Subject: 400 W servo motor for our 60 mm drive range

Hello,

We make servo amplifiers and small drives, and we wind and assemble motors on our own lines. Builders of placement machines and small machine tools want a 400 W AC servo motor from us for ball screws and belts. We expect to build 50,000 a year for several years, so tooling can be paid off. Works cost should stay under 60 euros, cables included.

It must give 1.3 N m continuously at 3000 rpm and 3.8 N m in short peaks, and reach 4500 rpm. Our 200 V amplifier supplies 122 V and 2.8 A at the rated point, and 9 A at peak. Rotor inertia must stay below 0.2 kg cm², because these axes start and stop all day. Position feedback is absolute, 17 bits a turn, and the count of turns must survive a power cut on the amplifier's 3.6 V battery. No brake.

The motor bolts to the standard 60 mm face: four M5 screws on a 70 mm circle and a 50 h7 pilot, 3 mm high. The shaft is 14 h6, reaches 30 mm from the face, and has a 5 mm keyway and an M4 thread in its end. It carries 245 N sideways at its tip and 98 N of thrust either way. Bearings should last 20,000 hours at 3000 rpm.

Behind the face we have 140 mm. Motors sit side by side, so no side of the motor may lie more than 35 mm from the axis, except the cable side, where it may reach 50 mm before the cables bend away. Mass is at most 1.6 kg with cables, since many of these motors ride on a moving axis.

Air reaches 40 °C, with coolant mist about: IP55, except at the shaft and the plugs. Both cables need at least 250 mm of free length. They end in a 2 × 2 power plug at 4.2 mm pitch and a 3 × 3 signal plug at 4.14 mm. Service staff must be able to change the encoder without disturbing the bearings.

Regards,
Drives purchasing

# The design

Stations are distances behind the mounting face.

**1. What the shaft end asks of the bearings**

The bearing centres lie at 6.5 and 85 mm, a span of 78.5 mm, and the side load acts 36.5 mm ahead of the front one.
- Front: 245 × 115 / 78.5 = 359 N. Rear: 245 × 36.5 / 78.5 = 114 N.
- The 14 mm shaft must pass through the front bearing, so the choice is a 15 or a 17 mm bore. At catalogue ratings of 5.6 and 6.0 kN they last 21,100 and 25,900 h at 3000 rpm. I take the 17 mm 6003, because the other is only 5% over the target.
- The rear is a 6200. With 98 N of thrust and 60 N of preload, its equivalent load is 0.56 × 114 + 1.62 × 158 = 320 N. At 5.1 kN that gives 22,500 h.
- The shaft is weakest at the inner end of the keyway: 245 N × 22.5 mm over a section modulus of about 205 mm³ is 27 MPa. The keyway's notch about doubles that to 54 MPa, against some 250 MPa that C45 endures in rotating bending.

**2. A rotor caught between inertia and length**

Torque follows diameter squared times length. The rotor is 24 mm over its magnets and 43.75 mm long.
- At 30 mm it would be 28 mm long, but its inertia would be about 0.22 kg cm², over the limit.
- At 20 mm it would be 63 mm long. The motor would then reach about 145 mm behind the face, also over.
- At 24 mm the magnets give 0.065 kg cm², the steel inside them 0.040, the rest of the shaft 0.034, the encoder's parts 0.004 and the bearings' inner rings about 0.017: 0.16 in all.

Ten bonded magnets work with twelve teeth, so each phase pulls on opposite sides of the rotor and the side forces cancel. At 4500 rpm a magnet pulls outward with 0.0056 kg × 0.01065 m × 471² = 13 N, or 0.05 MPa over 240 mm² of bond. Warm epoxy bears several MPa, and a 0.15 mm glass-fibre band backs it. The running gap is 0.35 mm.

**3. Getting enough copper into a 54 mm core**

A closed ring of laminations is simpler to stamp, but its winding needle needs a free lane between neighbouring coils. I split the core into twelve segments, wind each in the open and then close the ring. The coils come within 0.6 mm of each other.
- Each tooth carries 58 turns of 0.56 mm wire, 0.46 ohm. Four coils in series make a phase of 1.84 ohm.
- 1.3 N m is estimated to need 2.6 A and 113 V. The copper then loses 3 × 2.6² × 1.84 = 37 W cold.
- A polyester film of 0.2 mm wraps each side of a coil and stands 2 mm out of the core at both ends.
- A ring board joins the 24 coil ends to the three phase leads.

**4. A frame that takes the heat to the machine**

A one-piece die-cast housing saves a joint, but casting alloy conducts about half as well as 6063, and this wall carries the heat to the flange. A steel tube of the same section would add about 0.3 kg and break the mass limit. So the body is a 71 mm length of 6063-T6 extrusion between two die-cast ends.
- The core is shrunk in with 0.08 mm of interference. At 150 °C the bore grows by 23.4e-6 × 130 × 54 = 0.16 mm, so the core drops in against a step.
- The corners are relieved to 4.8 mm from the mounting holes' axes, which clears an M5 socket head of 4.25 mm radius.
- Four M3 × 80 screws clamp bracket, body and flange. The peak torque is 127 N at their 30 mm radius. At a friction of 0.15 that needs 211 N of clamping per screw.
- Each end enters the body with a 3 mm spigot and an O-ring.

**5. Keeping the code disc where it is read**

The disc runs 0.5 mm from its reading mask. If the front bearing located the shaft, a 60 K rise would shift the disc against the mask by 78.5 × (23.4 − 11.5)e-6 × 60 = 0.06 mm, because the aluminium grows more than the steel. So the rear bearing locates. A plate and two screws hold its outer ring, and a shoulder and a circlip hold its inner ring. The front bearing slides against a wave washer of 60 N. The washer alone would yield to the 98 N pull; the plate takes the remaining 38 N.

**6. Seventeen bits within the cost**

A complete bought encoder would take too much of 60 euros, so its parts are built into the motor. At the 12.5 mm track one count is 78.5 / 131,072 = 0.0006 mm. Centring the disc on its hub to 0.003 mm under a camera, with 0.005 mm more where the hub sits to one side on the shaft, leaves an error of up to about 13 counts, which the board is to store and correct. A small magnet on the hub is meant for a battery-fed counter. Counter, memory and transceivers aren't in the model yet.

For service, the set screws are reached through gaps in the encoder frame, and its two bolts through notches in the board. Two ledges lift the hub off with the frame. The bearings stay clamped.

**7. Keeping mist out at the cover and cables**

- The gasket is squeezed from 2 to 1.6 mm, and stops round the cover screws set that gap.
- The frame screws' holes run through to the mounting face, so the gasket also covers their heads.
- The encoder cable passes a rubber bush whose wall is squeezed 23%. A moulded clamp holds it.
- The power leads pass a bush that the outlet cap squeezes from 3 to 2.4 mm.
- The earth lead is crimped in a pin pressed into the body. Both cables have about 290 mm or more outside the motor.

**Making it at 50,000 a year**

- Flange and bracket: die-cast A380, then turned from both sides, because bearing seats and spigots need truer faces than casting gives.
- Body: extruded, sawn, bored, milled and drilled, painted outside.
- Laminations: stamped M270-35A, 125 to a segment, laser-welded along the back.
- Shaft: turned C45, keyway and flat milled, four seats ground.
- Disc hub: turned 6061-T6, with bore and disc seat in one chucking.
- Cover, clamp, lead holder, insulators, encoder frame, cap and plug shells: injection moulded, with draft and few slides.
- Gasket and bushes: moulded nitrile.
- Bought: bearings, magnets, wire, code disc, mask, detector, lamp, plugs, O-rings, screws, potting resin.

**Putting it together**

1. Stack, insulate and wind the segments; close them round a mandrel and solder on the ring board.
2. Drop the core into the warm, fully machined body. Fit dowels, earth pin, leads, holder and cap, then pot the coil ends.
3. Bond and band the magnets; press on the front bearing.
4. Put O-ring, washer and rotor in the flange, and lower the stator over them in a guide.
5. Clamp the rear bearing in its bracket and press both onto the shaft. Fit frame screws and circlip.
6. Fit gasket, shield lug, encoder frame, lamp, disc and board. Plug in the harness and store the magnets' angle in a test run.
7. Close the cover, in which the cable is already clamped, stick on the nameplate and fit the plugs.

**Check against the brief**

- 1.3 N m at 3000 rpm within 2.8 A and 122 V: estimated at 2.6 A and 113 V; to be tested.
- 3.8 N m at 9 A: to be tested. The power contacts are rated at 9 A, so peaks leave them no reserve; how long and how often these may last must be worked out.
- 4500 rpm: the estimated 113 V scales to about 170 V, under the 200 V supply; torque there to be tested.
- Inertia: met, 0.16 of 0.2 kg cm².
- No brake: met, none is fitted.
- 17 bits and the battery count: not shown yet. Counter, memory and transceivers must be chosen and placed on the board; then accuracy and retention are to be tested.
- Mounting face, shaft end and plugs: met, with 5.8 mm holes on a 70 mm circle, a 49.99 × 3 mm pilot, a 13.995 × 30 mm shaft end with 5 mm keyway and M4, and pitches of 4.2 and 4.14 mm.
- Side load and thrust: met by calculation, with 54 MPa in the shaft and at most 158 N of thrust on the bracket, 40 N for each frame screw, which clamps with about 1.7 kN at 1 N m.
- Bearing life: met by calculation, 22,500 h at the rear; grease life to be tested.
- Length: met, 125.3 of 140 mm, over the cover screws' heads.
- Width: met, 31 of 35 mm at the cover's lip and 43 of 50 mm on the cable side.
- Mass: met, 1.45 of 1.6 kg with cables.
- 40 °C air: at 1.3 N m and on a mounting plate of 0.8 K/W the winding is estimated at 100 °C, against 130 °C for class B; to be tested. A steady 2.8 A would bring the nitrile seals to about 100 °C, their limit. The 1.3 N m asked for needs only about 2.6 A, so I keep the cheap seals.
- IP55: to be tested. At the shaft there is only a 0.5 mm ring gap, which the brief allows, so coolant must not be aimed there.
- Cable length: met, about 290 mm against 250 mm.
- Encoder change: met, but a new encoder needs a fresh alignment run.
- 60 euros: not costed; parts, labour and tooling must be priced before release. Extruded and cast housings, moulded covers, nitrile seals and the built-in encoder serve it.

design.py (build123d, millimetres) builds the pieces and their assembly, and ends with product, the parts list, where each made piece names the folder of its shop programs. Its other words: bodies: what moves as one, the first standing still; joins: how the copies of a body hold; joints: a tree, each at 0 in the pose drawn; cables: drawn only; order: each copy with the way it comes from, and how far; show: about six seconds of the product at work; stands: false if it is held, hung or bolted down; mounted: what a wall, door or bench holds; in_place: wound, tied or threaded where it sits; yearly: how many are made in a year; spec: the ratings, loads, sizes and flows of such a product; drives: what moves each axis; tools: tool points with their payload. Part 1 of 2:

FILE: design.py
"""400 W AC servo motor with a 60 mm flange, a keyed shaft and a 17-bit optical encoder.

Pieces of the motor are built with z along the shaft, pointing rearward, and x toward the cable outlets.
A name that ends in _Z is a station: a distance behind the mounting face.
"""

import functools
import math

from build123d import *


UP = (Align.CENTER, Align.CENTER, Align.MIN)
DOWN = (Align.CENTER, Align.CENTER, Align.MAX)
LEAD_IN = 0.5  # chamfer on the pilot, bores and shaft ends
STOCK = 0.5  # left on cast and sawn faces that are turned
ROOT_R = 0.6  # inside corners of die castings
DRAFT = 1  # degrees, on outer walls
CORE_DRAFT = 3  # degrees, on the cores of die castings
GLUE = 0.05  # bond line
M3, M3_CLEAR, M3_SINK = 3, 3.4, 3.6
TAPPING_D, TAPPING_L, TAPPING_PILOT, TAPPING_PILOT_L, TAPPING_CLEAR = 2.2, 9.5, 1.9, 9.5, 2.4

# Section of body, bracket and cover
FRAME = 60
MOUNT_PCD, MOUNT_HOLE, MOUNT_EDGE = 70, 5.8, 0.2  # standard 60 mm servo flange, for M5
RELIEF = 4.8  # from a mounting hole's axis to the flanks of its corner relief
RELIEF_R, COVER_RELIEF_R = 4, 2.5
LEDGE_LEAN, WALL_LEAN = 5, 22  # the two flanks of a relief
EDGE_R = 0.6
SCREW_PCD = 60
FRAME_SCREW_ANGLES = (30, 150, 210, 330)
COVER_SCREW_ANGLES = (60, 120, 240, 300)
FRAME_SCREW_L, COVER_SCREW_L = 80, 45

# Flange and bracket each enter the body with a spigot and an O-ring, and a dowel clocks them
SPIGOT_H, SPIGOT_PLAY, SPIGOT_EDGE = 3, 0.03, 0.3
FRONT_SEAL_D, REAR_SEAL_D, SEAL_CORD = 51, 52, 1
SEAL_LAND, SEAL_GROOVE_W, SEAL_GROOVE_H = 0.8, 1.3, 0.75  # the cord is squeezed 23% and fills 79% of the groove
DOWEL_R, DOWEL_ANGLE, DOWEL_D, DOWEL_L, DOWEL_IN = 29.3, 20, 2, 6, 3.5  # ISO 2338
DOWEL_SEAT, DOWEL_HOLE, DOWEL_HOLE_L = 1.98, 2.2, 3  # in the body, and in flange and bracket

# Front flange
FLANGE_T, FLANGE_R = 7, 4
BODY_Z = 9
PILOT_D, PILOT_H = 49.99, 3  # 50 h7
SHAFT_HOLE = 18
HUB_Z = BODY_Z + SPIGOT_H
FLANGE_POCKET_IN, FLANGE_POCKET_OUT, FLANGE_POCKET_Z = 20, 24.2, 3
FLANGE_POCKETS, RIB, FLANGE_CORE_D = 8, 2.5, 2.3

# Bearings: bore, outside, width, outside of the inner ring
FRONT_BEARING = (17, 35, 10, 22.8)  # 6003-2RZ
REAR_BEARING = (10, 30, 9, 16.4)  # 6200-2RZ
FRONT_BEARING_Z, REAR_BEARING_Z = 1.5, 80.5
BALLS, BALL_SHARE = 9, 0.13  # a ball's radius, of the difference of the diameters
SHAFT_FIT, SEAT_FIT = 0.005, 0.01  # k5 on the shaft, H6 in the housings
WAVE_OD, WAVE_ID, WAVE_T, WAVE_H = 34.6, 29, 0.4, 1.7  # 3 high when free, 60 N as fitted
WAVE_PRESS = 0.2
WAVE_Z = FRONT_BEARING_Z - WAVE_H
CIRCLIP_Z = REAR_BEARING_Z + REAR_BEARING[2]
CIRCLIP_T, GROOVE_D, GROOVE_W = 1, 9.6, 1.1  # DIN 471 10 x 1

# Stator: twelve segments, wound one by one and then closed into a ring; u runs out along a tooth and v across it
TEETH, TOOTH_0 = 12, -5  # angle of the first tooth
CORE_D, BORE_D, CORE_Z = 54, 25, 19.5
SHEET, SHEETS = 0.35, 125  # a stack is built to its height, with a sheet more or less
CORE_L = SHEET * SHEETS
CORE_END_Z = CORE_Z + CORE_L
TOOTH_W, TIP_U, YOKE_U, SLOT_MOUTH, SLOT_R = 3.6, 13.4, 23.7, 2.4, 0.4
TONGUE_AT, TONGUE_R = 25.75, 0.5  # each segment keys into the next
PEG_U, PEG_W, PEG_T, PEG_L, PEG_PLAY = 25.2, 2.4, 1.2, 1.5, 0.06
LINER_T, LINER_OUT = 0.2, 2  # the film, and how far it stands out of the core at each end
LAP_FROM, LAP_TO, LAP_GAP = 14.1, 15.6, 0.02  # radii between which its flaps overlap
SADDLE_R = 0.8
SADDLE_T = LINER_OUT + SADDLE_R
INNER_CHEEK_W, INNER_CHEEK_H, CHEEK_PLAY = 5.6, 4.6, 0.02
OUTER_CHEEK_W, OUTER_CHEEK_R, WING_W, WING_T, WING_H = 11.2, 26, 2.2, 1.6, 6.65
WIRE, WIRE_OVER = 0.56, 0.63  # bare, and over its grade 2 enamel at the most
ROW_PITCH, LAYER_PITCH = 0.635, 0.56  # each layer lies in the grooves of the last
COIL_ROWS = (15, 15, 13, 9, 7)  # places in each layer: 58 whole turns
PIN_U, PIN_V, PIN_W, PIN_L, PIN_SEAT, PIN_FLOOR, PIN_WRAPS = 24.55, 2.1, 0.5, 7.5, 0.65, 0.8, 2  # square terminal pins, whose corners cut into round seats
PIN_D = PIN_W * math.sqrt(2)
RING_OD, RING_ID, RING_T = 52, 26.6, 1  # connection board
RING_Z = CORE_END_Z + WING_H
TERMINAL_X, TERMINAL_D, TERMINAL_H, TERMINAL_SHANK, TERMINAL_TAIL, CONDUCTOR_D = 17, 1.8, 2.4, 1, 0.3, 1  # forks for the leads
PIN_HOLE, TERMINAL_HOLE = 0.95, 1.2  # in the connection board
POTTING_Z, POTTING_END_Z, POTTING_BORE = 12.3, 75.5, 25.1

# Stator body: the frame, which carries the core's heat to the flange
BRACKET_Z = 80
BODY_L = BRACKET_Z - BODY_Z
EXTRUDED_BORE, TIE_HOLE = 52, 3.8
FRONT_BORE, SHRINK_FIT = 53, 0.08  # the core stops on the step between the two bores
REAR_BORE = CORE_D - SHRINK_FIT
HUB_D, SPIGOT_D = FRONT_BORE - SPIGOT_PLAY, REAR_BORE - SPIGOT_PLAY
BORE_EDGE, BORE_EDGE_L = 0.3, 0.6  # lead-in for the core and the O-rings
TIP_POCKET_D, TIP_POCKET_H = 3.6, 3  # room for the cover screws' ends
LABEL_L, LABEL_W, LABEL_T, LABEL_R, LABEL_Z = 30, 24, 0.1, 0.5, 10

# Power outlet: its z runs out from the motor's axis, its y along the shaft
OUTLET_Z = 72
LEAD_D, LEAD_HOLE, LEAD_PITCH = 2.2, 2.4, 4
WINDOW_W, WINDOW_PLAY, WINDOW_IN = 4.2, 0.1, 3  # the phase leads' way through the body, which the holder lines
EARTH_PIN_D, EARTH_PIN_HOLE, EARTH_PIN_L, EARTH_BARREL_D, EARTH_BARREL_L = 2.08, 2, 3.4, 3, 5  # over its knurl
HOLDER_X, HOLDER_W, HOLDER_T, HOLDER_H = FRAME / 2, 17.4, 7, 9.1
BARB_AT, BARB_W, BARB_H, BARB_OUT, BARB_X = 5.5, 2, 1.8, 0.5, 35.5
CAP_X, CAP_W, CAP_T, CAP_H, CAP_TOP, CAP_PLAY, CAP_CORNER = 33, 20, 10, 10, 1.5, 0.1, 0.5
CAP_RIM, CAP_RIM_H, SLIT_AT, SLIT_W, SLIT_H = 0.25, 1, 7.8, 1, 7  # the slits let the long walls spring over the barbs
LEAD_BUSH_W, LEAD_BUSH_B, LEAD_BUSH_T, LEAD_BUSH_GRIP = 16.2, 5.2, 3, 0.1  # 40 Shore A; squeezed to 2.4, it fills 82% of its room
GLAND_D, GLAND_H = 3.6, 1.2  # cones of the bush, which the cap wedges tight round the leads

# Rotor
TIP_Z, SHAFT_D = -30, 13.995  # 14 h6
STEP_Z, STEP_R = -PILOT_H, 0.8
KEY_W, KEY_DEPTH, KEY_L, KEY_Z, KEY_ANGLE = 5, 3, 20, -17.5, -40  # ISO 773 keyway 5 x 5
END_THREAD, END_THREAD_L, END_DRILL, END_DRILL_L, END_SINK = 4, 12, 3.3, 15, 4.6
COLLAR_D, ROTOR_CORE_D, NECK_D = 20, 18.5, 14.5
NECK_Z, STUB_Z, STUB_END_Z, STUB_D = CORE_END_Z + LEAD_IN, 92, 101, 7.99
FLAT_Z, FLAT_DEPTH = 95, 0.5  # for the disc hub's first set screw, a quarter turn from the keyway
CENTRE_D = 2.5  # centre hole in the encoder end
UNDERCUT_W, UNDERCUT_H = 1.5, 0.25  # run-out for the grinding wheel
POLES, MAGNET_OD, MAGNET_ARC, BAND_T = 10, 24, 34, 0.15  # magnetised after banding, north and south in turn

# Rear bracket
BRACKET_INSET, BRACKET_T = 0.3, 5.2
SPIGOT_ID = 48
BOSS_D, BOSS_Z, BOSS_TURNED_H, BOSS_HOLE, BOSS_HOLE_EDGE = 48, 91.5, 5.3, 24, 0.3
BRACKET_POCKET_IN, BRACKET_POCKET_OUT, BRACKET_POCKET_Z, BRACKET_RIB = 17.3, 21.2, 88, 7
HEAD_BORE_D, HEAD_BORE_H = 5.8, 3.2
PLATE_D, PLATE_HOLE, PLATE_T, PLATE_SCREW_R, PLATE_SINK = 44, 25, 3, 19, 6.8
PLATE_NIP = 0.2  # the bearing stands out of its seat, so that the plate clamps it
BOSS_SCREW_R, BOSS_THREAD_L, BOSS_DRILL_L = 21, 7, 8.5
PLATE_ANGLES, BOLT_ANGLES, SHIELD_ANGLE = (0, 180), (120, 300), 240
LUG_T, LUG_D, LUG_L, LUG_BARREL_D, LUG_BARREL_L, LUG_BORE = 0.7, 5.5, 9.5, 3, 4.5, 1.7  # for the cable's shield

TRACK_R, LAMP_ANGLE = 12.5, 180
DISC_D, DISC_HOLE, DISC_T, DISC_Z = 30, 12, 1, 104.5
DISC_HUB_D, DISC_HUB_BORE, DISC_SEAT_D, DISC_SEAT_T, DISC_SPIGOT_H = 15, 8, 19, 1.5, 1.2
DISC_HUB_Z = STUB_Z  # on the shaft's shoulder, which sets the reading gap
TURN_MAGNET_D, TURN_MAGNET_T = 10, 2.5  # magnetised across, for the counter of turns
SET_SCREW_Z, SET_SCREW_L, SET_SCREW_ANGLES = 97.5, 3, (KEY_ANGLE + 90, KEY_ANGLE + 180)
CUP_D, CUP_WALL, CUP_FLOOR, CUP_HOLE, CUP_PILOT_H, CUP_PILOT_EDGE, CUP_PLAY = 35.6, 1.8, 2, 16, 1.8, 0.3, 0.3
CRUSH_RIBS, CRUSH_R, CRUSH = 6, 0.5, 0.04  # ribs on the pilot, which centre the frame without play
CUP_GAP_W, CUP_GAP_H, CUP_DRAFT, EAR_W = 5, 3, 0.75, 6
LEDGE_ANGLES, LEDGE_GAP = (90, 270), 0.5  # ribs under the hub's seat, which lift the hub when the encoder is pulled off
BOARD_PEG_R, BOARD_PEG_D, BOARD_PEG_H, BOARD_PEG_HOLE, BOARD_PEG_ANGLES = 16.8, 1.5, 1.5, 1.55, (15, 160)
POST_R, POST_D, POST_ANGLES = 18.5, 5.4, (90, 210, 330)
LAMP_Z, LAMP_SEAT_D, LAMP_POST_D, LAMP_POST_H, LAMP_SLOT_W, LAMP_PAD_R, LAMP_PITCH = 98.5, 3.9, 7, 10, 3.2, 19.3, 2.54
DETECTOR_W, DETECTOR_T, MASK_T, READING_GAP = 5, 0.9, 0.5, 0.5
BOARD_D, BOARD_T = 43, 1.6
BOARD_Z = DISC_Z + DISC_T + READING_GAP + MASK_T + DETECTOR_T
SOCKET_X, SOCKET_L, SOCKET_W, SOCKET_H, SOCKET_WAYS, SOCKET_PITCH = 8, 4, 12, 4.3, 7, 1.25  # JST GH
HARNESS_L, HARNESS_W, HARNESS_H, HARNESS_IN = 5.7, 9, 2.4, 3

# Encoder cover: heights from the middle of its lip
GASKET_T, GASKET_GAP, GASKET_SEAT, GASKET_W, GASKET_EYE = 2, 1.6, 0.8, 2.3, 8
BEAD_H, BEAD_IN = 0.6, 0.3  # the gasket's sealing bead, and how far it lies within the edges
HEAD_CELL_D = 8.6  # ribs that press the gasket round the frame screws' heads
GASKET_Z = BRACKET_Z + BRACKET_T
COVER_Z = GASKET_Z + GASKET_GAP - GASKET_SEAT
COVER_H, COVER_WALL, COVER_TAPER, COVER_BACK = 38.5, 2, 0.5, 2.6
LIP_OUT, LIP_H, LIP_SLOPE, LIP_PLAY = 1, 1.5, 1, 0.2
CROWN_R = 300
BAND_MID, BAND_END, WING_STEP = 21, 19.2, 0.9  # half widths of the raised band across the back
WING_ROOT, WING_TIP = 12.5, 8.2  # half widths of the wings between the screws
SEAT_H, PAD_D, PAD_H = 35, 6.4, 0.6
PILLAR_D, STOP_D, PILLAR_HOLE = 7.2, 5.6, 4.1
NOSE_X, NOSE_W, NOSE_FRONT, NOSE_SLOPE, NOSE_BACK, NOSE_STEP = 39, 24, 19, 2.5, 33, 0.3  # the cable boss
CABLE_D, CABLE_H, CABLE_HOLE = 7, 29, 7.2
CLAMP_X, CLAMP_PLAY, CLAMP_SCREW_X, CLAMP_SCREW_Y, CLAMP_HEAD_D, CLAMP_UNDER_HEAD = 26.5, 0.1, 33.5, 7.5, 4.8, 1.5
CABLE_WAY_W, GRIP_X, GRIP_L, GRIP, TONGUE_STOP = 9.2, 32, 3, 0.7, 2  # the clamp's tongue, and its rib that pinches bush and jacket
BUSH_D, BUSH_BORE, BUSH_L, BUSH_EDGE = 9, 6.8, 15, 0.4  # a sleeve, slid along the cable into its seat
BUSH_X, BUSH_SEAT_D, BUSH_STOP_T = 23.6, 8.7, 1.2  # the seat squeezes its wall 23%
CABLE_WAY_X = CLAMP_X - CLAMP_PLAY
WASHER_T, SPRING_WASHER_T = 0.5, 0.8

# Plugs: x runs from the plug toward its cable
SIGNAL_W, SIGNAL_L, SIGNAL_IN, SIGNAL_SILO_L, SIGNAL_PITCH = 14.5, 12, 2.8, 10.4, 4.14  # Mini-Universal MATE-N-LOK, 9 ways
SIGNAL_RIM, SIGNAL_RIM_L = 0.6, 1.2
POWER_W, POWER_L, POWER_SILO_L, POWER_PITCH = 9.6, 11.6, 8, 4.2  # Mini-Fit Jr., 4 ways
SILO_W, CAVITY_W, CONTACT_L = 3.6, 2.6, 14
SHELL_L, SHELL_H, SHELL_WALL, SHELL_CORNER = 20.5, 19.6, 1.6, 0.8
SHELL_FRONT, SHELL_REAR, SHELL_SHOULDER, SHELL_NECK = 9.3, 5.8, 6, 12.6  # half widths, and where the slope starts and ends
SHELL_SCREW_X, SHELL_SCREW_Y = 16.6, 6.3
SHELL_SCREW_L, SHELL_HEAD_SEAT, SHELL_NUT_SEAT, SHELL_GRIP_D, SHELL_GRIP_L = 8, 2.2, 3.7, 6.2, 1.5
SHELL_RIB_T, SHELL_RIB_IN, SHELL_RIB_PLAY = 1.4, 6.3, 0.1  # the rib behind the plug's rim takes the push of mating
SHELL_TONGUE_FROM, SHELL_TONGUE_TO, SHELL_TONGUE_H = 3.9, 14, 1
SHELL_NOTCH_L, SHELL_NOTCH_W, SHELL_NOTCH_H = 2.4, 11, 0.6
SHELL_SCREW_D, SHELL_SCREW_CLEAR, SHELL_HEAD_D, NUT_AF, NUT_T = 2.5, 2.7, 5.2, 5, 2


def tan(degrees):
    return math.tan(math.radians(degrees))


def polar(radius, degrees, across=0):
    """The point at a radius and an angle, moved across by so much."""
    c, s = math.cos(math.radians(degrees)), math.sin(math.radians(degrees))
    return (radius * c - across * s, radius * s + across * c)


MOUNT = polar(MOUNT_PCD / 2, 45)[0]
MOUNT_HOLES = [polar(MOUNT_PCD / 2, 45 + 90 * k) for k in range(4)]
FRAME_SCREWS = [polar(SCREW_PCD / 2, a) for a in FRAME_SCREW_ANGLES]
COVER_SCREWS = [polar(SCREW_PCD / 2, a) for a in COVER_SCREW_ANGLES]
PLATE_SCREWS = [polar(PLATE_SCREW_R, a) for a in PLATE_ANGLES]
CUP_BOLTS = [polar(BOSS_SCREW_R, a) for a in BOLT_ANGLES]
LUG_SCREW = polar(BOSS_SCREW_R, SHIELD_ANGLE)
DOWEL = polar(DOWEL_R, DOWEL_ANGLE)
POSTS = [polar(POST_R, a) for a in POST_ANGLES]
BOARD_PEGS = [polar(BOARD_PEG_R, a) for a in BOARD_PEG_ANGLES]
CLAMP_SCREWS = [(CLAMP_SCREW_X, side * CLAMP_SCREW_Y) for side in (1, -1)]
TOOTH_PITCH = 360 / TEETH
TOOTH_ANGLES = [TOOTH_0 + TOOTH_PITCH * k for k in range(TEETH)]
LEAD_Y = {name: (k - 1.5) * LEAD_PITCH for k, name in enumerate(("V", "W", "U", "PE"))}
PHASES = ("V", "W", "U")
TERMINALS = [(TERMINAL_X, LEAD_Y[name]) for name in PHASES]
WINDOW_Y, WINDOW_L = LEAD_Y["W"], 2 * LEAD_PITCH
COIL_PINS = [(PIN_U, PIN_V), (PIN_U, -PIN_V)]  # start and finish
COIL_PADS = [[polar(u, a, v) for u, v in COIL_PINS] for a in TOOTH_ANGLES]


def rounded(corners):
    """A polygon from corners (x, y) or (x, y, radius)."""
    with BuildSketch() as shape:
        Polygon(*[c[:2] for c in corners], align=None)
        for x, y, radius in (c for c in corners if len(c) > 2):
            fillet(shape.vertices().sort_by_distance((x, y, 0))[0], radius)
    return shape.sketch


def half_section(corners):
    """The section of a round piece, from corners (radius, z)."""
    return Plane.XZ * rounded(corners)


def outline(inset=0.0, z=0.0, edge=EDGE_R, hollow=RELIEF_R):
    """The motor's section: a square whose corners are relieved for the mounting screws."""
    side, reach = FRAME / 2 - inset, RELIEF + inset
    ledge, wall = polar(1, 90 - LEDGE_LEAN), polar(1, WALL_LEAN)
    out, cross = side - MOUNT, wall[0] * ledge[1] - wall[1] * ledge[0]
    quarter = [
        (side, MOUNT - (reach + out * ledge[0]) / ledge[1], edge),
        (MOUNT - reach * (ledge[1] - wall[1]) / cross, MOUNT - reach * (wall[0] - ledge[0]) / cross, hollow + inset),
        (MOUNT - (reach + out * wall[1]) / wall[0], side, edge),
    ]
    half = quarter + [(-x, y, r) for x, y, r in reversed(quarter)]
    return Pos(0, 0, z) * rounded(half + [(-x, -y, r) for x, y, r in half])


def kidneys(inner, outer, count, rib, z):
    """Pockets in a ring, between radial ribs of which the first lies on +x."""
    with BuildSketch(Plane.XY.offset(z)) as pockets:
        Circle(outer)
        Circle(inner, mode=Mode.SUBTRACT)
        with PolarLocations(inner, count):
            Rectangle(outer, rib, mode=Mode.SUBTRACT)
        fillet(pockets.vertices(), 1.5)
    return pockets.sketch


def drilled(d, depth):
    """A blind hole that goes down from z = 0 and ends in the drill's point."""
    with BuildPart() as hole:
        revolve(half_section([(0, 0), (0, -depth - d / 2 / tan(59)), (d / 2, -depth), (d / 2, 0)]))
    return hole.part


def spigot_side(d, end, inward):
    """Corners (radius, z) of a spigot with its O-ring's groove, from its end at z = end to its shoulder; inward is +1 or -1."""
    r, root = d / 2, d / 2 - SEAL_GROOVE_H
    side = [(r - SPIGOT_EDGE, 0), (r, SPIGOT_EDGE), (r, SEAL_LAND), (root, SEAL_LAND), (root, SEAL_LAND + SEAL_GROOVE_W), (r, SEAL_LAND + SEAL_GROOVE_W), (r, SPIGOT_H)]
    return [(radius, end + inward * z) for radius, z in side]


# Front flange


@functools.cache
def flange_casting():
    front, back, hub_end, floor = -STOCK, BODY_Z + STOCK, HUB_Z + STOCK, WAVE_Z + STOCK
    pilot, hub, bore, hole = PILOT_D / 2 + STOCK, HUB_D / 2 + STOCK, FRONT_BEARING[1] / 2 - 0.3, SHAFT_HOLE / 2 - 0.3
    with BuildPart() as flange:
        with BuildSketch(Plane.XY.offset(front)):
            RectangleRounded(FRAME, FRAME, FLANGE_R)
        extrude(amount=FLANGE_T - front, taper=DRAFT)
        extrude(outline((FLANGE_T - front) * tan(DRAFT) + 0.1, FLANGE_T), amount=back - FLANGE_T, taper=DRAFT)
        revolve(half_section([(0, -PILOT_H), (pilot - 0.2, -PILOT_H), (pilot, front, ROOT_R), (hub + 1, front), (hub + 1, back), (hub, back, ROOT_R), (hub - 0.2, hub_end), (0, hub_end)]))
        slope = tan(CORE_DRAFT)
        revolve(half_section([(0, -PILOT_H), (hole - (floor + PILOT_H) * slope, -PILOT_H), (hole, floor), (bore - (hub_end - floor) * slope, floor, 0.8), (bore, hub_end), (0, hub_end)]), mode=Mode.SUBTRACT)
        extrude(kidneys(FLANGE_POCKET_IN, FLANGE_POCKET_OUT, FLANGE_POCKETS, RIB, hub_end), amount=hub_end - FLANGE_POCKET_Z, dir=(0, 0, -1), taper=CORE_DRAFT, mode=Mode.SUBTRACT)
        # cores in the thick corners: four start the holes of the frame screws, four stay as they are
        for places, d in ((FRAME_SCREWS, FLANGE_CORE_D), (COVER_SCREWS, FLANGE_CORE_D + 1)):
            with Locations(*[(x, y, back) for x, y in places]):
                Cone(d / 2 - (back - FLANGE_POCKET_Z) * tan(2 * DRAFT), d / 2, back - FLANGE_POCKET_Z, align=DOWN, mode=Mode.SUBTRACT)
        fillet(flange.edges().filter_by_position(Axis.Z, FLANGE_POCKET_Z - 0.01, FLANGE_POCKET_Z + 0.01), 0.8)
    return flange.part


def make_front_flange():
    pilot, bore, hole = PILOT_D / 2, (FRONT_BEARING[1] + SEAT_FIT) / 2, SHAFT_HOLE / 2
    dowel_hole = drilled(DOWEL_HOLE, DOWEL_HOLE_L)
    with BuildPart() as flange:
        add(flange_casting())
        turned = [(hole, -PILOT_H), (pilot - LEAD_IN, -PILOT_H), (pilot, LEAD_IN - PILOT_H), (pilot, 0), (FRAME, 0), (FRAME, BODY_Z), *reversed(spigot_side(HUB_D, HUB_Z, -1))]
        revolve(half_section(turned + [(bore + LEAD_IN, HUB_Z), (bore, HUB_Z - LEAD_IN), (bore, WAVE_Z), (hole, WAVE_Z)]), mode=Mode.INTERSECT)
        with Locations(Plane.XY.rotated((180, 0, 0))):
            with Locations(*MOUNT_HOLES):
                CounterSinkHole(MOUNT_HOLE / 2, MOUNT_HOLE / 2 + MOUNT_EDGE, counter_sink_angle=90)
            with Locations(*FRAME_SCREWS):
                CounterSinkHole(M3 / 2, M3_SINK / 2, counter_sink_angle=90)
        with Locations((*DOWEL, BODY_Z)):
            add(dowel_hole, mode=Mode.SUBTRACT)
    return flange.part


# Stator


def joint_v(u, depth=0.0):
    """Where a line across the tooth at u comes within depth of the joint with the next segment."""
    return u * tan(TOOTH_PITCH / 2) - depth / math.cos(math.pi / TEETH)


def segment_outline():
    """One tooth on +x with its share of the yoke."""
    inside, outside = BORE_D / 2 - 1, CORE_D / 2 + 1
    side = [(inside, joint_v(inside, SLOT_MOUTH / 2)), (TIP_U, joint_v(TIP_U, SLOT_MOUTH / 2)), (TIP_U, TOOTH_W / 2, SLOT_R / 2), (YOKE_U, TOOTH_W / 2, SLOT_R), (YOKE_U, joint_v(YOKE_U)), (outside, joint_v(outside))]
    blank = rounded([(u, -v, *r) for u, v, *r in side] + side[::-1])
    with BuildSketch() as segment:
        add(blank)
        Circle(CORE_D / 2, mode=Mode.INTERSECT)
        Circle(BORE_D / 2, mode=Mode.SUBTRACT)
        with Locations(polar(TONGUE_AT, TOOTH_PITCH / 2)):
            Circle(TONGUE_R)
        with Locations(polar(TONGUE_AT, -TOOTH_PITCH / 2)):
            Circle(TONGUE_R, mode=Mode.SUBTRACT)
    return segment.sketch


def make_lamination():
    with BuildPart() as lamination:
        extrude(segment_outline(), amount=SHEET)
        with BuildSketch(), Locations((PEG_U, 0)):
            SlotOverall(PEG_W, PEG_T, rotation=90)
        extrude(amount=SHEET, mode=Mode.SUBTRACT)
    return lamination.part


def liner_path(inset):
    """Corners round one side of a coil: the short flap, the shoe, the tooth, the yoke, and the long flap that laps over the short one."""
    shoe, flank, yoke, under, r = TIP_U + inset, TOOTH_W / 2 + inset, YOKE_U - inset, LINER_T + LAP_GAP + inset, SLOT_R - inset
    return [polar(LAP_TO, TOOTH_PITCH / 2, -under), (shoe, joint_v(shoe, under), r), (shoe, flank, r), (yoke, flank, r), (yoke, joint_v(yoke, inset), r), polar(LAP_FROM, TOOTH_PITCH / 2, -inset)]


def make_slot_liner():
    """z = 0 is the middle of the core."""
    with BuildPart() as liner:
        extrude(rounded(liner_path(0) + liner_path(LINER_T)[::-1]), amount=CORE_L / 2 + LINER_OUT, both=True)
    return liner.part


@functools.cache
def insulator_block():
    """A saddle on the tooth's end, which the liners overlap, between two cheeks; the outer one has wings that carry the connection board."""
    inner, outer = TIP_U - CHEEK_PLAY, YOKE_U + CHEEK_PLAY
    with BuildPart() as block:
        with BuildSketch(Plane.YZ.offset(inner)) as saddle:
            Rectangle(TOOTH_W, SADDLE_T, align=UP[1:])
            fillet(saddle.vertices().group_by(Axis.Y)[-1], SADDLE_R)
        extrude(amount=outer - inner)
        with BuildSketch(), Locations((inner, 0)):
            Rectangle(inner - POTTING_BORE / 2, INNER_CHEEK_W, align=(Align.MAX, Align.CENTER))
        extrude(amount=INNER_CHEEK_H)
        with BuildSketch():
            with Locations((outer, 0)):
                Rectangle(CORE_D / 2 - outer, OUTER_CHEEK_W, align=(Align.MIN, Align.CENTER))
            Circle(OUTER_CHEEK_R, mode=Mode.INTERSECT)
        extrude(amount=SADDLE_T)
        with BuildSketch(Plane.XY.offset(SADDLE_T)), Locations((outer + WING_T / 2, 0)), GridLocations(0, OUTER_CHEEK_W - WING_W, 1, 2):
            Rectangle(WING_T, WING_W)
        extrude(amount=WING_H - SADDLE_T, taper=DRAFT)
    return block.part


def make_end_insulator():
    with BuildPart() as insulator:
        add(insulator_block())
        with BuildSketch(), Locations((PEG_U, 0)):
            SlotOverall(PEG_W - PEG_PLAY, PEG_T - PEG_PLAY, rotation=90)
        extrude(amount=PEG_L, dir=(0, 0, -1), taper=2 * DRAFT)
        with Locations(*[(u, v, SADDLE_T) for u, v in COIL_PINS]):
            Hole(PIN_SEAT / 2, SADDLE_T - PIN_FLOOR)
    return insulator.part


def make_terminal_pin():
    with BuildPart() as pin:
        Box(PIN_W, PIN_W, PIN_L, align=UP)
        chamfer(pin.edges().filter_by(Plane.XY), 0.15)
    return pin.part


# A coil lies about the core's middle; its turns bend round two axes near the saddle's shoulders
BEND_V, BEND_Z = TOOTH_W / 2 + LINER_T - SADDLE_R, CORE_L / 2 + LINER_OUT
WRAP_R = (PIN_D + WIRE) / 2


def row_u(layer, row):
    return YOKE_U - LINER_T - (row + 0.5 + layer % 2 / 2) * ROW_PITCH


def bend_r(layer):
    return SADDLE_R + ROW_PITCH / 2 + layer * LAYER_PITCH


def front_bend_z(layer):
    """The turns cross over at the front end, where the layers cannot nest."""
    return -BEND_Z - layer * (ROW_PITCH - LAYER_PITCH)


def winding():
    """The wire's centre line: round the start pin, layer upon layer on the tooth, and round the finish pin."""
    turns = [(row_u(layer, row), layer) for layer, rows in enumerate(COIL_ROWS) for row in sorted(range(rows), reverse=layer % 2 == 1)]
    plus, minus, wrap_h = (0, 1, 0), (0, -1, 0), PIN_WRAPS * WIRE_OVER

    def shoulder(u, layer, side, z, end):
        """The wire's ways into and out of a bend: beside the tooth, and over its end."""
        return (u, side * (BEND_V + bend_r(layer)), z), (u, side * BEND_V, z + end * bend_r(layer))

    def wrap(v, top):
        """Down round a pin, from and to its inner side, heading toward -v."""
        steps = 8 * PIN_WRAPS
        points = [Vector(PIN_U, v, top - wrap_h * k / steps) - Vector(polar(WRAP_R, 45 * k)) for k in range(steps + 1)]
        return Edge.make_spline(points, tangents=[minus, minus], scale=False)

    edges = [wrap(PIN_V, BEND_Z + bend_r(0) + wrap_h)]
    for (u, layer), (next_u, next_layer) in zip(turns, turns[1:]):
        last = (next_u, next_layer) == turns[-1]
        (a, over_a), (b, over_b) = shoulder(u, layer, -1, BEND_Z, 1), shoulder(u, layer, -1, front_bend_z(layer), -1)
        (c, over_c), (d, over_d) = shoulder(next_u, next_layer, 1, front_bend_z(next_layer), -1), shoulder(next_u, next_layer, 1, BEND_Z + last * WIRE_OVER, 1)
        edges += [Edge.make_line(edges[-1] @ 1, over_a) if len(edges) > 1 else Edge.make_spline([edges[-1] @ 1, over_a], tangents=[minus, minus])]
        edges += [Edge.make_tangent_arc(over_a, minus, a), Edge.make_line(a, b), Edge.make_tangent_arc(b, (0, 0, -1), over_b), Edge.make_spline([over_b, over_c], tangents=[plus, plus])]
        edges += [Edge.make_tangent_arc(over_c, plus, c), Edge.make_line(c, d), Edge.make_tangent_arc(d, (0, 0, 1), over_d)]
    finish = wrap(-PIN_V, (edges[-1] @ 1).Z)
    return Wire(edges + [Edge.make_spline([edges[-1] @ 1, finish @ 0], tangents=[minus, minus]), finish])


def make_coil():
    path = winding()
    with BuildPart() as coil:
        with BuildSketch(Plane(path @ 0, z_dir=path % 0)):
            Circle(WIRE / 2)
        sweep(path=path, clean=False)
    return coil.part


def make_connection_board():
    with BuildPart() as board:
        Cylinder(RING_OD / 2, RING_T, align=UP)
        Hole(RING_ID / 2)
        for drill, places in ((PIN_HOLE, sum(COIL_PADS, [])), (TERMINAL_HOLE, TERMINALS)):
            with Locations(*places):
                Hole(drill / 2)
    return board.part


def make_lead_terminal():
    """A solder fork: z = 0 is the face that stands on the board, and the conductor lies along x."""
    with BuildPart() as fork:
        Cylinder(TERMINAL_D / 2, TERMINAL_H, align=UP)
        Cylinder(TERMINAL_SHANK / 2, RING_T + TERMINAL_TAIL, align=DOWN)
        with Locations((0, 0, (LEAD_D - CONDUCTOR_D) / 2)):
            Box(2 * TERMINAL_D, CONDUCTOR_D, TERMINAL_H, align=UP, mode=Mode.SUBTRACT)
    return fork.part


def make_earth_pin():
    """z = 0 is the shoulder that stops on the body; the earth lead is crimped in its barrel."""
    with BuildPart() as pin:
        Cylinder(EARTH_PIN_D / 2, EARTH_PIN_L, align=DOWN)
        chamfer(pin.edges().group_by(Axis.Z)[0], 0.3)
        Cylinder(EARTH_BARREL_D / 2, EARTH_BARREL_L, align=UP)
        with Locations((0, 0, EARTH_BARREL_L)):
            Hole(LEAD_D / 2 + 0.03, EARTH_BARREL_L - 1)
    return pin.part


def outlet(x):
    """Where the pieces of the power outlet sit, x from the axis."""
    return Plane((x, 0, OUTLET_Z), x_dir=(0, 1, 0), z_dir=(1, 0, 0)).location


def coil_room():
    """What a coil, its insulators and its pins take on the tooth on +x, about the core's middle."""
    board, insulator = CORE_L / 2 + WING_H, insulator_block()
    with BuildPart() as room:
        with Locations(Rot(0, 0, 0), Rot(180, 0, 0)), Locations((0, 0, CORE_L / 2)):
            add(insulator)
        for layer, rows in list(enumerate(COIL_ROWS))[1:]:
            r, inner = bend_r(layer) + WIRE_OVER / 2, max(row_u(layer, rows - 0.5), TIP_U)
            with BuildSketch(Plane.YZ.offset(inner)), Locations((0, (BEND_Z + front_bend_z(layer)) / 2)):
                RectangleRounded(2 * (BEND_V + r), BEND_Z - front_bend_z(layer) + 2 * r, r)
            extrude(amount=YOKE_U + CHEEK_PLAY - inner)
        with Locations((inner, 0, BEND_Z)):
            Box(YOKE_U + CHEEK_PLAY - inner, 2 * (BEND_V + r), board - BEND_Z, align=(Align.MIN, Align.CENTER, Align.MIN))
        with Locations(*[(u, v, board) for u, v in COIL_PINS]):
            Cylinder(WRAP_R + WIRE_OVER / 2, WING_H - SADDLE_T, align=DOWN)
            Cylinder(PIN_D / 2, PIN_FLOOR + PIN_L - WING_H + RING_T, align=UP)
    return room.part


def make_potting():
    """The resin round the coil ends and in the slots' mouths; it also soaks the coils"""
    mouth, pack = (TIP_U + LINER_T) / math.cos(math.pi / TEETH), coil_room()
    bore, front, rear = POTTING_BORE / 2, FRONT_BORE / 2, REAR_BORE / 2
    with BuildPart() as potting:
        revolve(half_section([(bore, POTTING_Z), (front, POTTING_Z), (front, CORE_Z), (bore, CORE_Z)]))
        revolve(half_section([(bore, CORE_END_Z), (rear, CORE_END_Z), (rear, POTTING_END_Z), (bore, POTTING_END_Z)]))
        with BuildSketch(Plane.XY.offset(CORE_Z)):
            with PolarLocations(0, TEETH, TOOTH_0 + TOOTH_PITCH / 2):
                Rectangle(mouth, SLOT_MOUTH, align=(Align.MIN, Align.CENTER))
            Circle(bore, mode=Mode.SUBTRACT)
        extrude(amount=CORE_L)
        with BuildSketch(Plane.XY.offset(CORE_Z - LINER_OUT)):
            RegularPolygon(YOKE_U + CHEEK_PLAY, TEETH, major_radius=False, rotation=TOOTH_0 + TOOTH_PITCH / 2)
            RegularPolygon(TIP_U - CHEEK_PLAY, TEETH, major_radius=False, rotation=TOOTH_0 + TOOTH_PITCH / 2, mode=Mode.SUBTRACT)
        extrude(amount=CORE_L + 2 * LINER_OUT, mode=Mode.SUBTRACT)
        with Locations((0, 0, CORE_Z + CORE_L / 2)), PolarLocations(0, TEETH, TOOTH_0):
            add(pack, mode=Mode.SUBTRACT)
        with BuildSketch(Plane.XY.offset(RING_Z)):
            Circle(RING_OD / 2)
            Circle(RING_ID / 2, mode=Mode.SUBTRACT)
        extrude(amount=RING_T, mode=Mode.SUBTRACT)
        with Locations(*[(x, y, RING_Z - TERMINAL_TAIL) for x, y in TERMINALS]):
            Cylinder(TERMINAL_D / 2, TERMINAL_TAIL + RING_T + TERMINAL_H, align=UP, mode=Mode.SUBTRACT)
        with Locations(outlet(TERMINAL_X)), Locations(*[(LEAD_Y[name], 0) for name in PHASES]):
            Cylinder(LEAD_HOLE / 2, rear, align=UP, mode=Mode.SUBTRACT)
    return potting.part


@functools.cache
def body_section():
    """The extruded profile."""
    section = outline()
    with BuildSketch() as profile:
        add(section)
        Circle(EXTRUDED_BORE / 2, mode=Mode.SUBTRACT)
        with Locations(*FRAME_SCREWS):
            Circle(TIE_HOLE / 2, mode=Mode.SUBTRACT)
    return profile.sketch


def body_bore():
    """Corners (radius, z) of the two bores, from the front face rearward."""
    front, rear, step = FRONT_BORE / 2, REAR_BORE / 2, CORE_Z - BODY_Z
    return [(front + BORE_EDGE, 0), (front, BORE_EDGE_L), (front, step), (rear, step), (rear, BODY_L - BORE_EDGE_L), (rear + BORE_EDGE, BODY_L)]


def make_stator_body():
    pocket, dowel_seat = drilled(TIP_POCKET_D, TIP_POCKET_H), drilled(DOWEL_SEAT, DOWEL_IN)
    with BuildPart() as body:
        extrude(body_section(), amount=BODY_L)
        revolve(half_section([(0, 0), *body_bore(), (0, BODY_L)]), mode=Mode.SUBTRACT)
        with Locations(*[(x, y, BODY_L) for x, y in COVER_SCREWS]):
            add(pocket, mode=Mode.SUBTRACT)
        with Locations(Pos(*DOWEL) * Rot(180, 0, 0), Pos(*DOWEL, BODY_L)):
            add(dowel_seat, mode=Mode.SUBTRACT)
        side = Plane(Pos(0, 0, -BODY_Z) * outlet(FRAME / 2))
        with BuildSketch(side):
            with Locations((WINDOW_Y, 0)):
                SlotCenterToCenter(WINDOW_L, WINDOW_W)
            with Locations((LEAD_Y["PE"], 0)):
                Circle(EARTH_PIN_HOLE / 2)
        extrude(amount=-FRAME / 4, mode=Mode.SUBTRACT)
    return body.part


def make_dowel():
    with BuildPart() as dowel:
        Cylinder(DOWEL_D / 2, DOWEL_L, align=UP)
        chamfer(dowel.edges().filter_by(GeomType.CIRCLE), 0.2)
    return dowel.part


def o_ring(bore):
    with BuildPart() as ring:
        Torus((bore + SEAL_CORD) / 2, SEAL_CORD / 2)
    return ring.part


def make_front_seal():
    return o_ring(FRONT_SEAL_D)


def make_rear_seal():
    return o_ring(REAR_SEAL_D)


def make_nameplate():
    with BuildPart() as label:
        with BuildSketch():
            RectangleRounded(LABEL_L, LABEL_W, LABEL_R)
        extrude(amount=LABEL_T)
    return label.part


# Power outlet


def make_lead_holder():
    """z = 0 is the face that is bonded to the body; its spigot lines the window, and a pocket takes the earth pin's barrel."""
    face, catch, neck = HOLDER_T / 2 - 0.2, BARB_X - HOLDER_X, HOLDER_H - GLAND_H
    with BuildPart() as holder:
        with BuildSketch():
            RectangleRounded(HOLDER_W, HOLDER_T, 0.6)
        extrude(amount=HOLDER_H, taper=DRAFT / 2)
        with BuildSketch(), Locations((WINDOW_Y, 0)):
            SlotCenterToCenter(WINDOW_L, WINDOW_W - WINDOW_PLAY)
        extrude(amount=-WINDOW_IN)
        for side in (1, -1):
            barb = rounded([(side * face, catch), (side * (HOLDER_T / 2 + BARB_OUT), catch), (side * (HOLDER_T / 2 + BARB_OUT), catch + 0.4), (side * face, catch + BARB_H)])
            for x in (BARB_AT, -BARB_AT):
                extrude(Plane.YZ.offset(x) * barb, amount=BARB_W / 2, both=True)
        with Locations((0, 0, neck)), GridLocations(LEAD_PITCH, 0, len(LEAD_Y), 1):
            Cone(LEAD_HOLE / 2 - 0.05, LEAD_HOLE / 2 + 0.05, neck + WINDOW_IN, align=DOWN, mode=Mode.SUBTRACT)
            Cone(LEAD_HOLE / 2 + 0.05, GLAND_D / 2, GLAND_H, align=UP, mode=Mode.SUBTRACT)
        with Locations((LEAD_Y["PE"], 0)):
            Cone(EARTH_BARREL_D / 2 + 0.15, EARTH_BARREL_D / 2 + 0.1, EARTH_BARREL_L + 0.2, align=UP, mode=Mode.SUBTRACT)
    return holder.part


def make_lead_bush():
    with BuildPart() as bush:
        with BuildSketch():
            RectangleRounded(LEAD_BUSH_W, LEAD_BUSH_B, 1)
        extrude(amount=LEAD_BUSH_T)
        with GridLocations(LEAD_PITCH, 0, len(LEAD_Y), 1):
            Cone(LEAD_HOLE / 2 + 0.15, GLAND_D / 2, GLAND_H - 0.2, align=DOWN)
            Hole((LEAD_D - LEAD_BUSH_GRIP) / 2)
    return bush.part


def cap_room():
    with BuildPart() as room:
        with BuildSketch():
            RectangleRounded(HOLDER_W + 2 * CAP_PLAY, HOLDER_T + 2 * CAP_PLAY, CAP_CORNER)
        extrude(amount=CAP_H - CAP_TOP, taper=DRAFT / 2)
    return room.part


def make_outlet_cap():
    room = cap_room()
    with BuildPart() as cap:
        with BuildSketch():
            RectangleRounded(CAP_W, CAP_T, 0.8)
        extrude(amount=CAP_H - CAP_RIM_H, taper=DRAFT / 2)
        with BuildSketch(Plane.XY.offset(CAP_H - CAP_RIM_H)):
            RectangleRounded(CAP_W + 2 * CAP_RIM, CAP_T + 2 * CAP_RIM, 0.8)
        extrude(amount=CAP_RIM_H, taper=DRAFT)
        fillet(cap.edges().group_by(Axis.Z)[-1], 0.4)
        add(room, mode=Mode.SUBTRACT)
        # windows for the barbs, and the slits
        with Locations((0, 0, BARB_X - CAP_X)), GridLocations(2 * BARB_AT, 0, 2, 1):
            Box(BARB_W + 0.4, 2 * CAP_T, BARB_H + 0.4, align=UP, mode=Mode.SUBTRACT)
        with BuildSketch(Plane.XZ), GridLocations(2 * SLIT_AT, 0, 2, 1):
            SlotOverall(2 * SLIT_H, SLIT_W, rotation=90)
        extrude(amount=CAP_T, both=True, mode=Mode.SUBTRACT)
        with GridLocations(LEAD_PITCH, 0, len(LEAD_Y), 1):
            Hole(LEAD_HOLE / 2)
    return cap.part


# Rotor


def shaft_profile():
    """Corners (radius, z) from the driving end to the encoder end."""
    end, front, collar, core = SHAFT_D / 2, (FRONT_BEARING[0] + SHAFT_FIT) / 2, COLLAR_D / 2, ROTOR_CORE_D / 2
    neck, rear, stub, c = NECK_D / 2, (REAR_BEARING[0] + SHAFT_FIT) / 2, STUB_D / 2, LEAD_IN
    collar_z = FRONT_BEARING_Z + FRONT_BEARING[2]
    return [
        (end - c, TIP_Z), (end, TIP_Z + c), (end, STEP_Z, STEP_R), (front - c, STEP_Z), (front, STEP_Z + c),
        (front, collar_z - UNDERCUT_W), (front - UNDERCUT_H, collar_z - UNDERCUT_W), (front - UNDERCUT_H, collar_z), (collar, collar_z),
        (collar, CORE_Z), (core, CORE_Z), (core, NECK_Z - c), (core - c, NECK_Z), (neck, NECK_Z, STEP_R), (neck, REAR_BEARING_Z),
        (rear - UNDERCUT_H, REAR_BEARING_Z), (rear - UNDERCUT_H, REAR_BEARING_Z + UNDERCUT_W), (rear, REAR_BEARING_Z + UNDERCUT_W),
        (rear, CIRCLIP_Z), (GROOVE_D / 2, CIRCLIP_Z), (GROOVE_D / 2, CIRCLIP_Z + GROOVE_W), (rear, CIRCLIP_Z + GROOVE_W),
        (rear, STUB_Z - 0.3), (rear - 0.3, STUB_Z), (stub, STUB_Z), (stub, STUB_END_Z - c), (stub - c, STUB_END_Z),
    ]


def make_shaft():
    thread, drill, sink = END_THREAD / 2, END_DRILL / 2, END_SINK / 2
    end_hole = [(0, END_DRILL_L + drill / tan(59)), (drill, END_DRILL_L), (drill, END_THREAD_L), (thread, END_THREAD_L), (thread, sink - thread), (sink, 0)]
    with BuildPart() as shaft:
        revolve(half_section([(r, TIP_Z + z) for r, z in end_hole] + shaft_profile() + [(CENTRE_D / 2, STUB_END_Z), (0, STUB_END_Z - CENTRE_D / 2 / tan(30))]))
        with BuildSketch(Plane.YZ.offset(SHAFT_D / 2 - KEY_DEPTH)):
            with Locations((0, KEY_Z)):
                SlotOverall(KEY_L, KEY_W, rotation=90)
        extrude(amount=KEY_DEPTH, mode=Mode.SUBTRACT)
        with Locations((0, STUB_D / 2 - FLAT_DEPTH, FLAT_Z)):
            Box(STUB_D, STUB_D, STUB_END_Z - FLAT_Z, align=(Align.CENTER, Align.MIN, Align.MIN), mode=Mode.SUBTRACT)
    return shaft.part


def make_magnet():
    inner = ROTOR_CORE_D / 2 + GLUE
    with BuildPart() as magnet:
        revolve(half_section([(inner, 0), (MAGNET_OD / 2, 0), (MAGNET_OD / 2, CORE_L), (inner, CORE_L)]), revolution_arc=MAGNET_ARC)
    return magnet.part


def make_rotor_band():
    with BuildPart() as band:
        Cylinder(MAGNET_OD / 2 + BAND_T, CORE_L, align=UP)
        Hole(MAGNET_OD / 2)
    return band.part

def inner_ring(bore, outside, width, land):
    with BuildPart() as ring:
        Cylinder(land / 2, width, align=UP)
        Hole(bore / 2)
        chamfer(ring.edges().filter_by(GeomType.CIRCLE).group_by(SortBy.RADIUS)[0], 0.3)
        with Locations((0, 0, width / 2)):
            Torus((bore + outside) / 4, BALL_SHARE * (outside - bore) + 0.03, mode=Mode.SUBTRACT)
    return ring.part


def outer_ring(bore, outside, width, land):
    seal = outside / 2 - (outside - bore) / 8
    with BuildPart() as ring:
        Cylinder(outside / 2, width, align=UP)
        chamfer(ring.edges().filter_by(GeomType.CIRCLE), 0.3)
        with Locations((0, 0, 0), (0, 0, width)):
            Cylinder(seal, 0.6, mode=Mode.SUBTRACT)
        Hole(land / 2 + 0.15)
        with Locations((0, 0, width / 2)), PolarLocations((bore + outside) / 4, BALLS):
            Sphere(BALL_SHARE * (outside - bore))
    return ring.part


def make_front_inner_ring():
    return inner_ring(*FRONT_BEARING)


def make_front_outer_ring():
    return outer_ring(*FRONT_BEARING)


def make_rear_inner_ring():
    return inner_ring(*REAR_BEARING)


def make_rear_outer_ring():
    return outer_ring(*REAR_BEARING)


def make_wave_washer():
    rise = (WAVE_H + WAVE_PRESS - WAVE_T) / 2
    rims = [Edge.make_spline([(*polar(d / 2, a), rise + rise * math.cos(math.radians(3 * a))) for a in range(0, 360, 10)], periodic=True) for d in (WAVE_ID, WAVE_OD)]
    with BuildPart() as washer:
        extrude(Face.make_surface_from_curves(*rims), amount=WAVE_T, dir=(0, 0, 1))
    return washer.part


def make_circlip():
    inner, back, lug, lug_w, gap, eye = GROOVE_D / 2, 1.8, 3.3, 3, 2.4, 1.5
    across = (gap + lug_w) / 2
    with BuildPart() as clip:
        with BuildSketch():
            with Locations((0, 0.2 * back)):
                Circle(inner + 0.8 * back)
            with Locations((-across, -0.6 * inner), (across, -0.6 * inner)):
                Rectangle(lug_w, inner + lug, align=DOWN[1:])
            Circle(inner + lug, mode=Mode.INTERSECT)
            Circle(inner, mode=Mode.SUBTRACT)
            Rectangle(gap, inner + 2 * lug, align=DOWN[1:], mode=Mode.SUBTRACT)
            with Locations((0, -math.sqrt((inner + lug - eye) ** 2 - across**2))), GridLocations(2 * across, 0, 2, 1):
                Circle(eye / 2, mode=Mode.SUBTRACT)
        extrude(amount=CIRCLIP_T)
    return clip.part


# Rear bracket: z = 0 is the face that bears on the stator body

BOSS_H, PLATE_SEAT, BEARING_FLOOR = BOSS_Z - BRACKET_Z, REAR_BEARING_Z + PLATE_NIP - BRACKET_Z, CIRCLIP_Z - BRACKET_Z


@functools.cache
def bracket_casting():
    face, nose, top, seat, floor = -STOCK, -SPIGOT_H - STOCK, BOSS_H + STOCK, PLATE_SEAT - STOCK, BEARING_FLOOR - STOCK
    spigot, boss, recess, bore, hole, slope = SPIGOT_D / 2 + STOCK, BOSS_D / 2 + STOCK, SPIGOT_ID / 2 - 0.3, REAR_BEARING[1] / 2 - 0.3, BOSS_HOLE / 2 - 0.3, tan(CORE_DRAFT)
    with BuildPart() as bracket:
        extrude(outline(BRACKET_INSET - 0.1, face), amount=BRACKET_T - face, taper=2 * DRAFT)
        outside = [(0, nose), (spigot - 0.2, nose), (spigot, face, ROOT_R), (spigot + 1, face), (spigot + 1, BRACKET_T), (boss, BRACKET_T, ROOT_R), (boss - (top - BRACKET_T) * tan(2 * DRAFT), top), (0, top)]
        revolve(half_section(outside))
        inside = [(0, nose), (recess, nose), (recess - 0.2, seat, 0.5), (bore, seat), (bore - (floor - seat) * slope, floor, 0.8), (hole, floor), (hole - (top - floor) * slope, top), (0, top)]
        revolve(half_section(inside), mode=Mode.SUBTRACT)
        pocket_floor = BRACKET_POCKET_Z - BRACKET_Z
        extrude(kidneys(BRACKET_POCKET_IN, BRACKET_POCKET_OUT, 6, BRACKET_RIB, seat), amount=pocket_floor - seat, taper=CORE_DRAFT, mode=Mode.SUBTRACT)
        fillet(bracket.edges().filter_by_position(Axis.Z, pocket_floor - 0.01, pocket_floor + 0.01), 0.8)
    return bracket.part


def make_rear_bracket():
    boss, recess, bore, hole = BOSS_D / 2, SPIGOT_ID / 2, (REAR_BEARING[1] + SEAT_FIT) / 2, BOSS_HOLE / 2
    dowel_hole = drilled(DOWEL_HOLE, DOWEL_HOLE_L)
    with BuildPart() as bracket:
        add(bracket_casting())
        outside = [(recess, -SPIGOT_H), *spigot_side(SPIGOT_D, -SPIGOT_H, 1), (FRAME, 0), (FRAME, BOSS_H - BOSS_TURNED_H), (boss, BOSS_H - BOSS_TURNED_H), (boss, BOSS_H)]
        inside = [(hole + BOSS_HOLE_EDGE, BOSS_H), (hole, BOSS_H - BOSS_HOLE_EDGE), (hole, BEARING_FLOOR), (bore, BEARING_FLOOR), (bore, PLATE_SEAT + LEAD_IN), (bore + LEAD_IN, PLATE_SEAT), (recess, PLATE_SEAT)]
        revolve(half_section(outside + inside), mode=Mode.INTERSECT)
        with Locations((0, 0, BRACKET_T)):
            with Locations(*FRAME_SCREWS):
                CounterBoreHole(M3_CLEAR / 2, HEAD_BORE_D / 2, HEAD_BORE_H)
            with Locations(*COVER_SCREWS):
                Hole(M3 / 2)
        with Locations(Pos(*DOWEL) * Rot(180, 0, 0)):
            add(dowel_hole, mode=Mode.SUBTRACT)
        with Locations((0, 0, BOSS_H)):
            with Locations(*PLATE_SCREWS):
                CounterSinkHole(M3_CLEAR / 2, PLATE_SINK / 2, counter_sink_angle=90)
            with Locations(*CUP_BOLTS, LUG_SCREW):
                Hole(M3 / 2, BOSS_THREAD_L)
                Hole(M3 / 2 - 0.25, BOSS_DRILL_L)
    return bracket.part


def make_bearing_plate():
    with BuildPart() as plate:
        Cylinder(PLATE_D / 2, PLATE_T, align=UP)
        Hole(PLATE_HOLE / 2)
        with Locations(*PLATE_SCREWS):
            Hole(M3 / 2)
    return plate.part


def make_earth_lug():
    with BuildPart() as lug:
        with BuildSketch():
            Circle(LUG_D / 2)
            Rectangle(LUG_L - 1, LUG_BARREL_D - 0.6, align=(Align.MIN, Align.CENTER))
            Circle(1.6, mode=Mode.SUBTRACT)
        extrude(amount=LUG_T)
        with BuildSketch(Plane.YZ.offset(LUG_L)), Locations((0, LUG_BARREL_D / 2 + 0.05)):
            Circle(LUG_BARREL_D / 2)
            Circle(LUG_BORE / 2, mode=Mode.SUBTRACT)
        extrude(amount=-LUG_BARREL_L)
    return lug.part


# Encoder


def disc_hub_profile():
    """Corners (radius, z) of the outside, from the front rearward."""
    seat, spigot = DISC_Z - DISC_HUB_Z, DISC_HOLE / 2 - GLUE
    end = seat + DISC_SPIGOT_H
    return [(DISC_HUB_D / 2, 0), (DISC_HUB_D / 2, seat - DISC_SEAT_T), (DISC_SEAT_D / 2, seat - DISC_SEAT_T), (DISC_SEAT_D / 2, seat), (spigot, seat), (spigot, end - 0.3), (spigot - 0.3, end)]


def make_disc_hub():
    bore, pocket, outside = DISC_HUB_BORE / 2, TURN_MAGNET_D / 2 + GLUE, disc_hub_profile()
    end = outside[-1][1]
    with BuildPart() as hub:
        revolve(half_section([(bore, 0.3), (bore + 0.3, 0), *outside, (pocket, end), (pocket, end - TURN_MAGNET_T), (bore, end - TURN_MAGNET_T)]))
        for angle in SET_SCREW_ANGLES:
            with Locations(Plane((0, 0, SET_SCREW_Z - DISC_HUB_Z), z_dir=(*polar(1, angle), 0))):
                Cylinder(M3 / 2, DISC_HUB_D, align=UP, mode=Mode.SUBTRACT)
    return hub.part


def make_turn_magnet():
    with BuildPart() as magnet:
        Cylinder(TURN_MAGNET_D / 2, TURN_MAGNET_T, align=UP)
        chamfer(magnet.edges().filter_by(GeomType.CIRCLE), 0.2)
    return magnet.part


def make_code_disc():
    with BuildPart() as disc:
        Cylinder(DISC_D / 2, DISC_T, align=UP)
        Hole(DISC_HOLE / 2)
    return disc.part


def make_encoder_frame():
    high, lamp, tip = BOARD_Z - BOSS_Z, polar(TRACK_R, LAMP_ANGLE), CUP_PILOT_EDGE - CUP_PILOT_H
    rib = revolve(half_section([(0, tip), (CRUSH_R / 2, tip), (CRUSH_R, tip + CUP_PILOT_EDGE), (CRUSH_R, 0), (0, 0)]))
    with BuildPart() as frame:
        with BuildSketch():
            Circle(CUP_D / 2)
            with Locations(*POSTS):
                Circle(POST_D / 2)
        extrude(amount=high, taper=CUP_DRAFT)
        with BuildSketch():
            SlotCenterToCenter(2 * BOSS_SCREW_R, EAR_W, rotation=BOLT_ANGLES[0])
        extrude(amount=CUP_FLOOR, taper=DRAFT)
        with BuildSketch(Plane.XY.offset(high)):
            Circle(CUP_D / 2 - CUP_WALL)
            with Locations(*POSTS):
                Circle(POST_D / 2 - 0.2, mode=Mode.SUBTRACT)
        extrude(amount=high - CUP_FLOOR, dir=(0, 0, -1), taper=CUP_DRAFT, mode=Mode.SUBTRACT)
        with BuildSketch(Plane.XY.offset(CUP_FLOOR).rotated((0, 0, LAMP_ANGLE))), Locations((TRACK_R, 0)):
            Circle(LAMP_POST_D / 2)
            Rectangle(CUP_D / 2 - TRACK_R - 1, LAMP_POST_D, align=(Align.MIN, Align.CENTER))
        extrude(amount=LAMP_POST_H - CUP_FLOOR, taper=DRAFT)
        for angle in LEDGE_ANGLES:
            with BuildSketch(Plane.XY.offset(CUP_FLOOR).rotated((0, 0, angle))), Locations((CUP_HOLE / 2 + 0.1, 0)):
                Rectangle((CUP_D - CUP_HOLE) / 2 - 1, CUP_WALL, align=(Align.MIN, Align.CENTER))
            extrude(amount=DISC_Z - DISC_SEAT_T - LEDGE_GAP - BOSS_Z - CUP_FLOOR, taper=DRAFT)
        with Locations((*lamp, LAMP_Z - BOSS_Z)):
            Cylinder(LAMP_SEAT_D / 2, high, align=UP, mode=Mode.SUBTRACT)
        # gaps in the wall: two for the set screws' key, and one for the lamp's leads
        for angle, start, wide, floor in [(a, TRACK_R, CUP_GAP_W, CUP_GAP_H) for a in SET_SCREW_ANGLES] + [(LAMP_ANGLE, TRACK_R - 0.6, LAMP_SLOT_W, CUP_FLOOR + 0.5)]:
            with BuildSketch(Plane.XY.offset(floor).rotated((0, 0, angle))), Locations((start, 0)):
                Rectangle(CUP_D / 2, wide, align=(Align.MIN, Align.CENTER))
            extrude(amount=high, taper=-DRAFT, mode=Mode.SUBTRACT)
        Cylinder((BOSS_HOLE - CUP_PLAY) / 2, CUP_PILOT_H, align=DOWN)
        chamfer(frame.edges().group_by(Axis.Z)[0], CUP_PILOT_EDGE)
        with PolarLocations(BOSS_HOLE / 2 + CRUSH - CRUSH_R, CRUSH_RIBS):
            add(rib)
        with Locations(*[(x, y, high) for x, y in BOARD_PEGS]):
            Cylinder(BOARD_PEG_D / 2, BOARD_PEG_H, align=UP)
        chamfer(frame.edges().group_by(Axis.Z)[-1], 0.3)
        with Locations((0, 0, CUP_FLOOR)):
            Cone(BOSS_HOLE / 2 - CUP_WALL, CUP_HOLE / 2, CUP_FLOOR + CUP_PILOT_H, align=DOWN, mode=Mode.SUBTRACT)
            with Locations(*CUP_BOLTS):
                Hole(M3_CLEAR / 2)
        with Locations(*[(x, y, high) for x, y in POSTS]):
            Cone(TAPPING_PILOT / 2 - 0.04, TAPPING_PILOT / 2 + 0.04, TAPPING_PILOT_L, align=DOWN, mode=Mode.SUBTRACT)
    return frame.part


def make_lamp():
    with BuildPart() as lamp:
        revolve(half_section([(0, 0), (1.9, 0), (1.9, 1), (1.5, 1), (1.5, 5.16, 1.4), (0, 5.16)]))
        with GridLocations(LAMP_PITCH, 0, 2, 1):
            Box(0.46, 0.5, 4, align=DOWN)
    return lamp.part


def make_detector():
    with BuildPart() as detector:
        Box(DETECTOR_W, DETECTOR_W, DETECTOR_T, align=DOWN)
    return detector.part


def make_mask():
    with BuildPart() as mask:
        Box(DETECTOR_W, DETECTOR_W, MASK_T, align=DOWN)
    return mask.part


LAMP_PADS = [polar(LAMP_PAD_R, LAMP_ANGLE, side * LAMP_PITCH / 2) for side in (1, -1)]
LAMP_PAD_HOLE, BOLT_NOTCH_R = 0.8, 3.2  # the notches let the encoder come off whole


def make_encoder_board():
    with BuildPart() as board:
        Cylinder(BOARD_D / 2, BOARD_T, align=UP)
        with Locations(*POSTS):
            Hole(TAPPING_CLEAR / 2)
        with Locations(*BOARD_PEGS):
            Hole(BOARD_PEG_HOLE / 2)
        with Locations(*LAMP_PADS):
            Hole(LAMP_PAD_HOLE / 2)
        with Locations(*CUP_BOLTS):
            Hole(BOLT_NOTCH_R)
    return board.part


HARNESS_AXIS, LATCH_W, LATCH_H = 2, 3, 0.4
